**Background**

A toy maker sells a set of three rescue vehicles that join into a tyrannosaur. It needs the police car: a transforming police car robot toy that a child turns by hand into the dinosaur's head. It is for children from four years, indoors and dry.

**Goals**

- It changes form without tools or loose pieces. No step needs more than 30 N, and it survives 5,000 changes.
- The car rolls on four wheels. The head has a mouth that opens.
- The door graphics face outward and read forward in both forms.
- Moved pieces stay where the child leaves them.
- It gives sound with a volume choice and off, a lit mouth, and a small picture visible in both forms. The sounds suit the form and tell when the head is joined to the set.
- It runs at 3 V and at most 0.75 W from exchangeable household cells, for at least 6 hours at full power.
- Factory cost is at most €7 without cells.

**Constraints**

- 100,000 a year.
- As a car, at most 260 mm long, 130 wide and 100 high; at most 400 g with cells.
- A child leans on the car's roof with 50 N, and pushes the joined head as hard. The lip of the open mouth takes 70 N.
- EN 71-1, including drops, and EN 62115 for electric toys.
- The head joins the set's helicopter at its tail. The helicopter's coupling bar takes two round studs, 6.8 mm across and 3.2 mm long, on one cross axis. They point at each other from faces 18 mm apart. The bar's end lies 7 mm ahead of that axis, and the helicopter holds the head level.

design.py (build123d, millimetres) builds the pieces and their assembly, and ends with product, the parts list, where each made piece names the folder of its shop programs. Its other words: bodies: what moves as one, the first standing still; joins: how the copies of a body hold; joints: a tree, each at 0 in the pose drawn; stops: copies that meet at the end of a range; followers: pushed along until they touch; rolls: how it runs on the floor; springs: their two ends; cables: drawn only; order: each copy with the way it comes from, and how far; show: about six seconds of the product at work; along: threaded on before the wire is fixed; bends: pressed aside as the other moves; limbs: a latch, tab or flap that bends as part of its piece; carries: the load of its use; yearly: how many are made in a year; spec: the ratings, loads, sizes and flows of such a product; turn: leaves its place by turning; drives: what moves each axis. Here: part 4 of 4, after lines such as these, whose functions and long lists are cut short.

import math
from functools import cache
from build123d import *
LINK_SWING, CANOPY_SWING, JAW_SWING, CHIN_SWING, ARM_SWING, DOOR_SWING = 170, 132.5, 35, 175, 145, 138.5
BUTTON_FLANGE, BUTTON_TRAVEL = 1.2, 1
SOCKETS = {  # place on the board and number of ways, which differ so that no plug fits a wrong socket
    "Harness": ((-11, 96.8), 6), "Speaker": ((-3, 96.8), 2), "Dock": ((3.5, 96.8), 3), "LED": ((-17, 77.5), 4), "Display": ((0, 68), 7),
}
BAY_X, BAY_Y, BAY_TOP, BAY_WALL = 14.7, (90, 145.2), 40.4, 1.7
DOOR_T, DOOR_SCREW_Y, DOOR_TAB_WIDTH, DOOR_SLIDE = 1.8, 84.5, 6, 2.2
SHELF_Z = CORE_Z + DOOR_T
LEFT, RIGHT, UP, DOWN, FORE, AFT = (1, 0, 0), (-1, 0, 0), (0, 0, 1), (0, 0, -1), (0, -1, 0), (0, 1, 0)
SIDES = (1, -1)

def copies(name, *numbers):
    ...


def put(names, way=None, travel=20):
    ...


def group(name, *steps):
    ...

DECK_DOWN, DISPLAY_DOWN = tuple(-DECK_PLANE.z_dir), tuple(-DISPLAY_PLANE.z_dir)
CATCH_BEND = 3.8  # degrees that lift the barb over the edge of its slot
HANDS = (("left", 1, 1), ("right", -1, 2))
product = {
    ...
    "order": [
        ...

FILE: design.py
        group(
            "lower core", put("Lower core-1"), put("@minus contact", DOWN, 30), put("Cell contact-2", DOWN, 30), put("@bridge", DOWN, 30), put("Door nut-1", UP),
            put(["Slide switch-1", "Slide knob-1"], UP), put(copies("Switch screw", 1, 2), UP), put(["Mode switch-1", "Mode plunger-1"], UP),
        ),
        group("keys", put("Key pad-1"), put(copies("Contact pill", 1, 2, 3, 4), DOWN, 5)),
        group("board", put("Main board-1"), put([f"{name} socket-1" for name in SOCKETS], DOWN)),
        group(
            "roof", put("Roof plate-1"), put(copies("Button", 1, 2), DOWN), put("@keys", DOWN), put("@board", DOWN), put(copies("Board screw", 1, 2), DOWN),
        ),
        group(
            "speaker", put("Grille-1"), put("Speaker-1", DECK_DOWN), put("Speaker pad-1", DECK_DOWN), put("Speaker clamp-1", DECK_DOWN),
            put(copies("Speaker screw", 1, 2), DECK_DOWN),
        ),
        group("right shell", put("Housing right-1"), put("Dock connector-2", LEFT), put("Dock screw-2", LEFT)),
        group(
            "display", put("Bezel-1"), put("Lens-1", DISPLAY_DOWN), put("LCD-1", DISPLAY_DOWN), put("Display pad-1", DISPLAY_DOWN), put("Display back-1", DISPLAY_DOWN),
            put(copies("Display screw", 1, 2), DISPLAY_DOWN),
        ),
        group("skull", put("Skull-1"), put(copies("Display button", 1, 2), DOWN, 50), put("@display", DOWN, 45), put("Palate-1", DOWN, 35), put("Palate screw-1", DOWN)),
        *(group(f"pivot {n}", put(pin), put(f"Jaw ring-{n}", (-s, 0, 0), 15)) for n, (pin, s) in enumerate(zip(copies("Jaw pin", 1, 2) + copies("Chin pin", 1, 2), 2 * SIDES), 1)),
        group("jaws", put("Jaw-1"), put("Chin-1", DOWN), put("@pivot 3", LEFT), put("@pivot 4", RIGHT)),
        group("light bar", put("Canopy-1"), put("Light bar-1", UP)),
        group(
            "windscreen", put("Roof link-1"), put(copies("Link ring", 1, 3), LEFT, 10), put(copies("Link ring", 2, 4), RIGHT, 10),
            put("@light bar", FORE), put("Link pin-2", LEFT, 50),
        ),
        *(
            group(
                f"{hand} side", put(f"Door {hand}-1"), put(f"Fender {hand}-1", (-s, 0, 0), 30), put(copies("Fender screw", 3 * n - 2, 3 * n - 1, 3 * n), (-s, 0, 0)),
                put(f"Door ring-{n}", DOWN, 5), put(f"Arm {hand}-1", AFT, 30), put(f"Door pin-{n}", DOWN, 55),
                put(copies("Wheel", n, n + 2), (s, 0, 0)), put(copies("Wheel pin", n, n + 2), (s, 0, 0), 25),
            )
            for hand, s, n in HANDS
        ),
        *(group(f"{hand} detent", put(f"Detent-{n}"), put(f"Detent spring-{n}", (-s, 0, 0), 10)) for hand, s, n in HANDS),
        group("battery door", put("Battery door-1"), put("Door screw-1", DOWN), put("Keeper ring-1", RIGHT, 8)),
        put("Housing left-1"),
        put("Dock connector-1", RIGHT),
        put("Dock screw-1", RIGHT),
        put("@lower core", RIGHT, 45),
        put("@roof", RIGHT, 55),
        put("@speaker", RIGHT, 45),
        put("Mouth LED-1", RIGHT),
        put(["Dock switch-1", "Dock plunger-1"], RIGHT),
        *({"put": [f"{name} plug-1"], "path": [[0, 0, -6], [-45, 0, 0]]} for name in ("LED", "Harness", "Speaker", "Dock")),
        put("@right shell", RIGHT, 45),
        put(copies("Housing screw", 1, 2, 3, 4), RIGHT, 45),
        {"put": ["Display plug-1"], "path": [[0, 0, -6], [0, -35, 0]]},
        put("@skull", FORE, 45),
        put("Skull screw-1", LEFT),
        put("Skull screw-2", RIGHT),
        put(copies("Palate screw", 2, 3), DOWN),
        put("@jaws", DOWN, 30),
        put("@pivot 1", LEFT),
        put("@pivot 2", RIGHT),
        put("@windscreen", UP, 35),
        put("Link pin-1", LEFT, 50),
        *(step for hand, s, n in HANDS for step in (put(f"@{hand} detent", (s, 0, 0), 15), put(f"@{hand} side", (s, 0, 0), 35), put(f"Arm pin-{n}", DOWN, 30))),
        put("Cell-1", DOWN, 30),
        put("Cell-2", DOWN, 30),
        # the door is hooked in by its tab and swung shut as its captive screw draws it up
        {"put": ["@battery door"], "turn": {"at": [0, BAY_Y[1] + BAY_WALL, SHELF_Z + 1], "axis": list(LEFT), "angle": 4}, "path": [[0, -DOOR_SLIDE, 0], [0, 0, -15]]},
    ],
    "show": [
        {"move": {"roll": 70}, "seconds": 1},
        {"move": {"left catch": CATCH_BEND, "right catch": CATCH_BEND}, "seconds": 0.1},
        {"move": {"left arm": ARM_SWING, "right arm": ARM_SWING, "left side": DOOR_SWING, "right side": DOOR_SWING}, "seconds": 1.5},
        {"move": {"roof link": LINK_SWING, "canopy": CANOPY_SWING, "left catch": 0, "right catch": 0}, "seconds": 1.2},
        {"move": {"voice button": BUTTON_TRAVEL}, "seconds": 0.2},
        {"move": {"mouth": JAW_SWING, "voice button": 0}, "seconds": 0.7},
        {"light": True, "seconds": 0.4},
        {"move": {"mouth": 0}, "seconds": 0.5},
        {"move": {"chin": CHIN_SWING}, "seconds": 1},
    ],
    "carries": [  # a child leans on the car to push it
        {"on": ["Housing left-1", "Housing right-1"], "newtons": 50},
        {"on": ["Roof link-1"], "newtons": 50},
    ],
    "spec": {
        "size": [115, 230, 87],
        "grams": 345,
        "volts": 3,
        "watts": 0.75,
    },
}
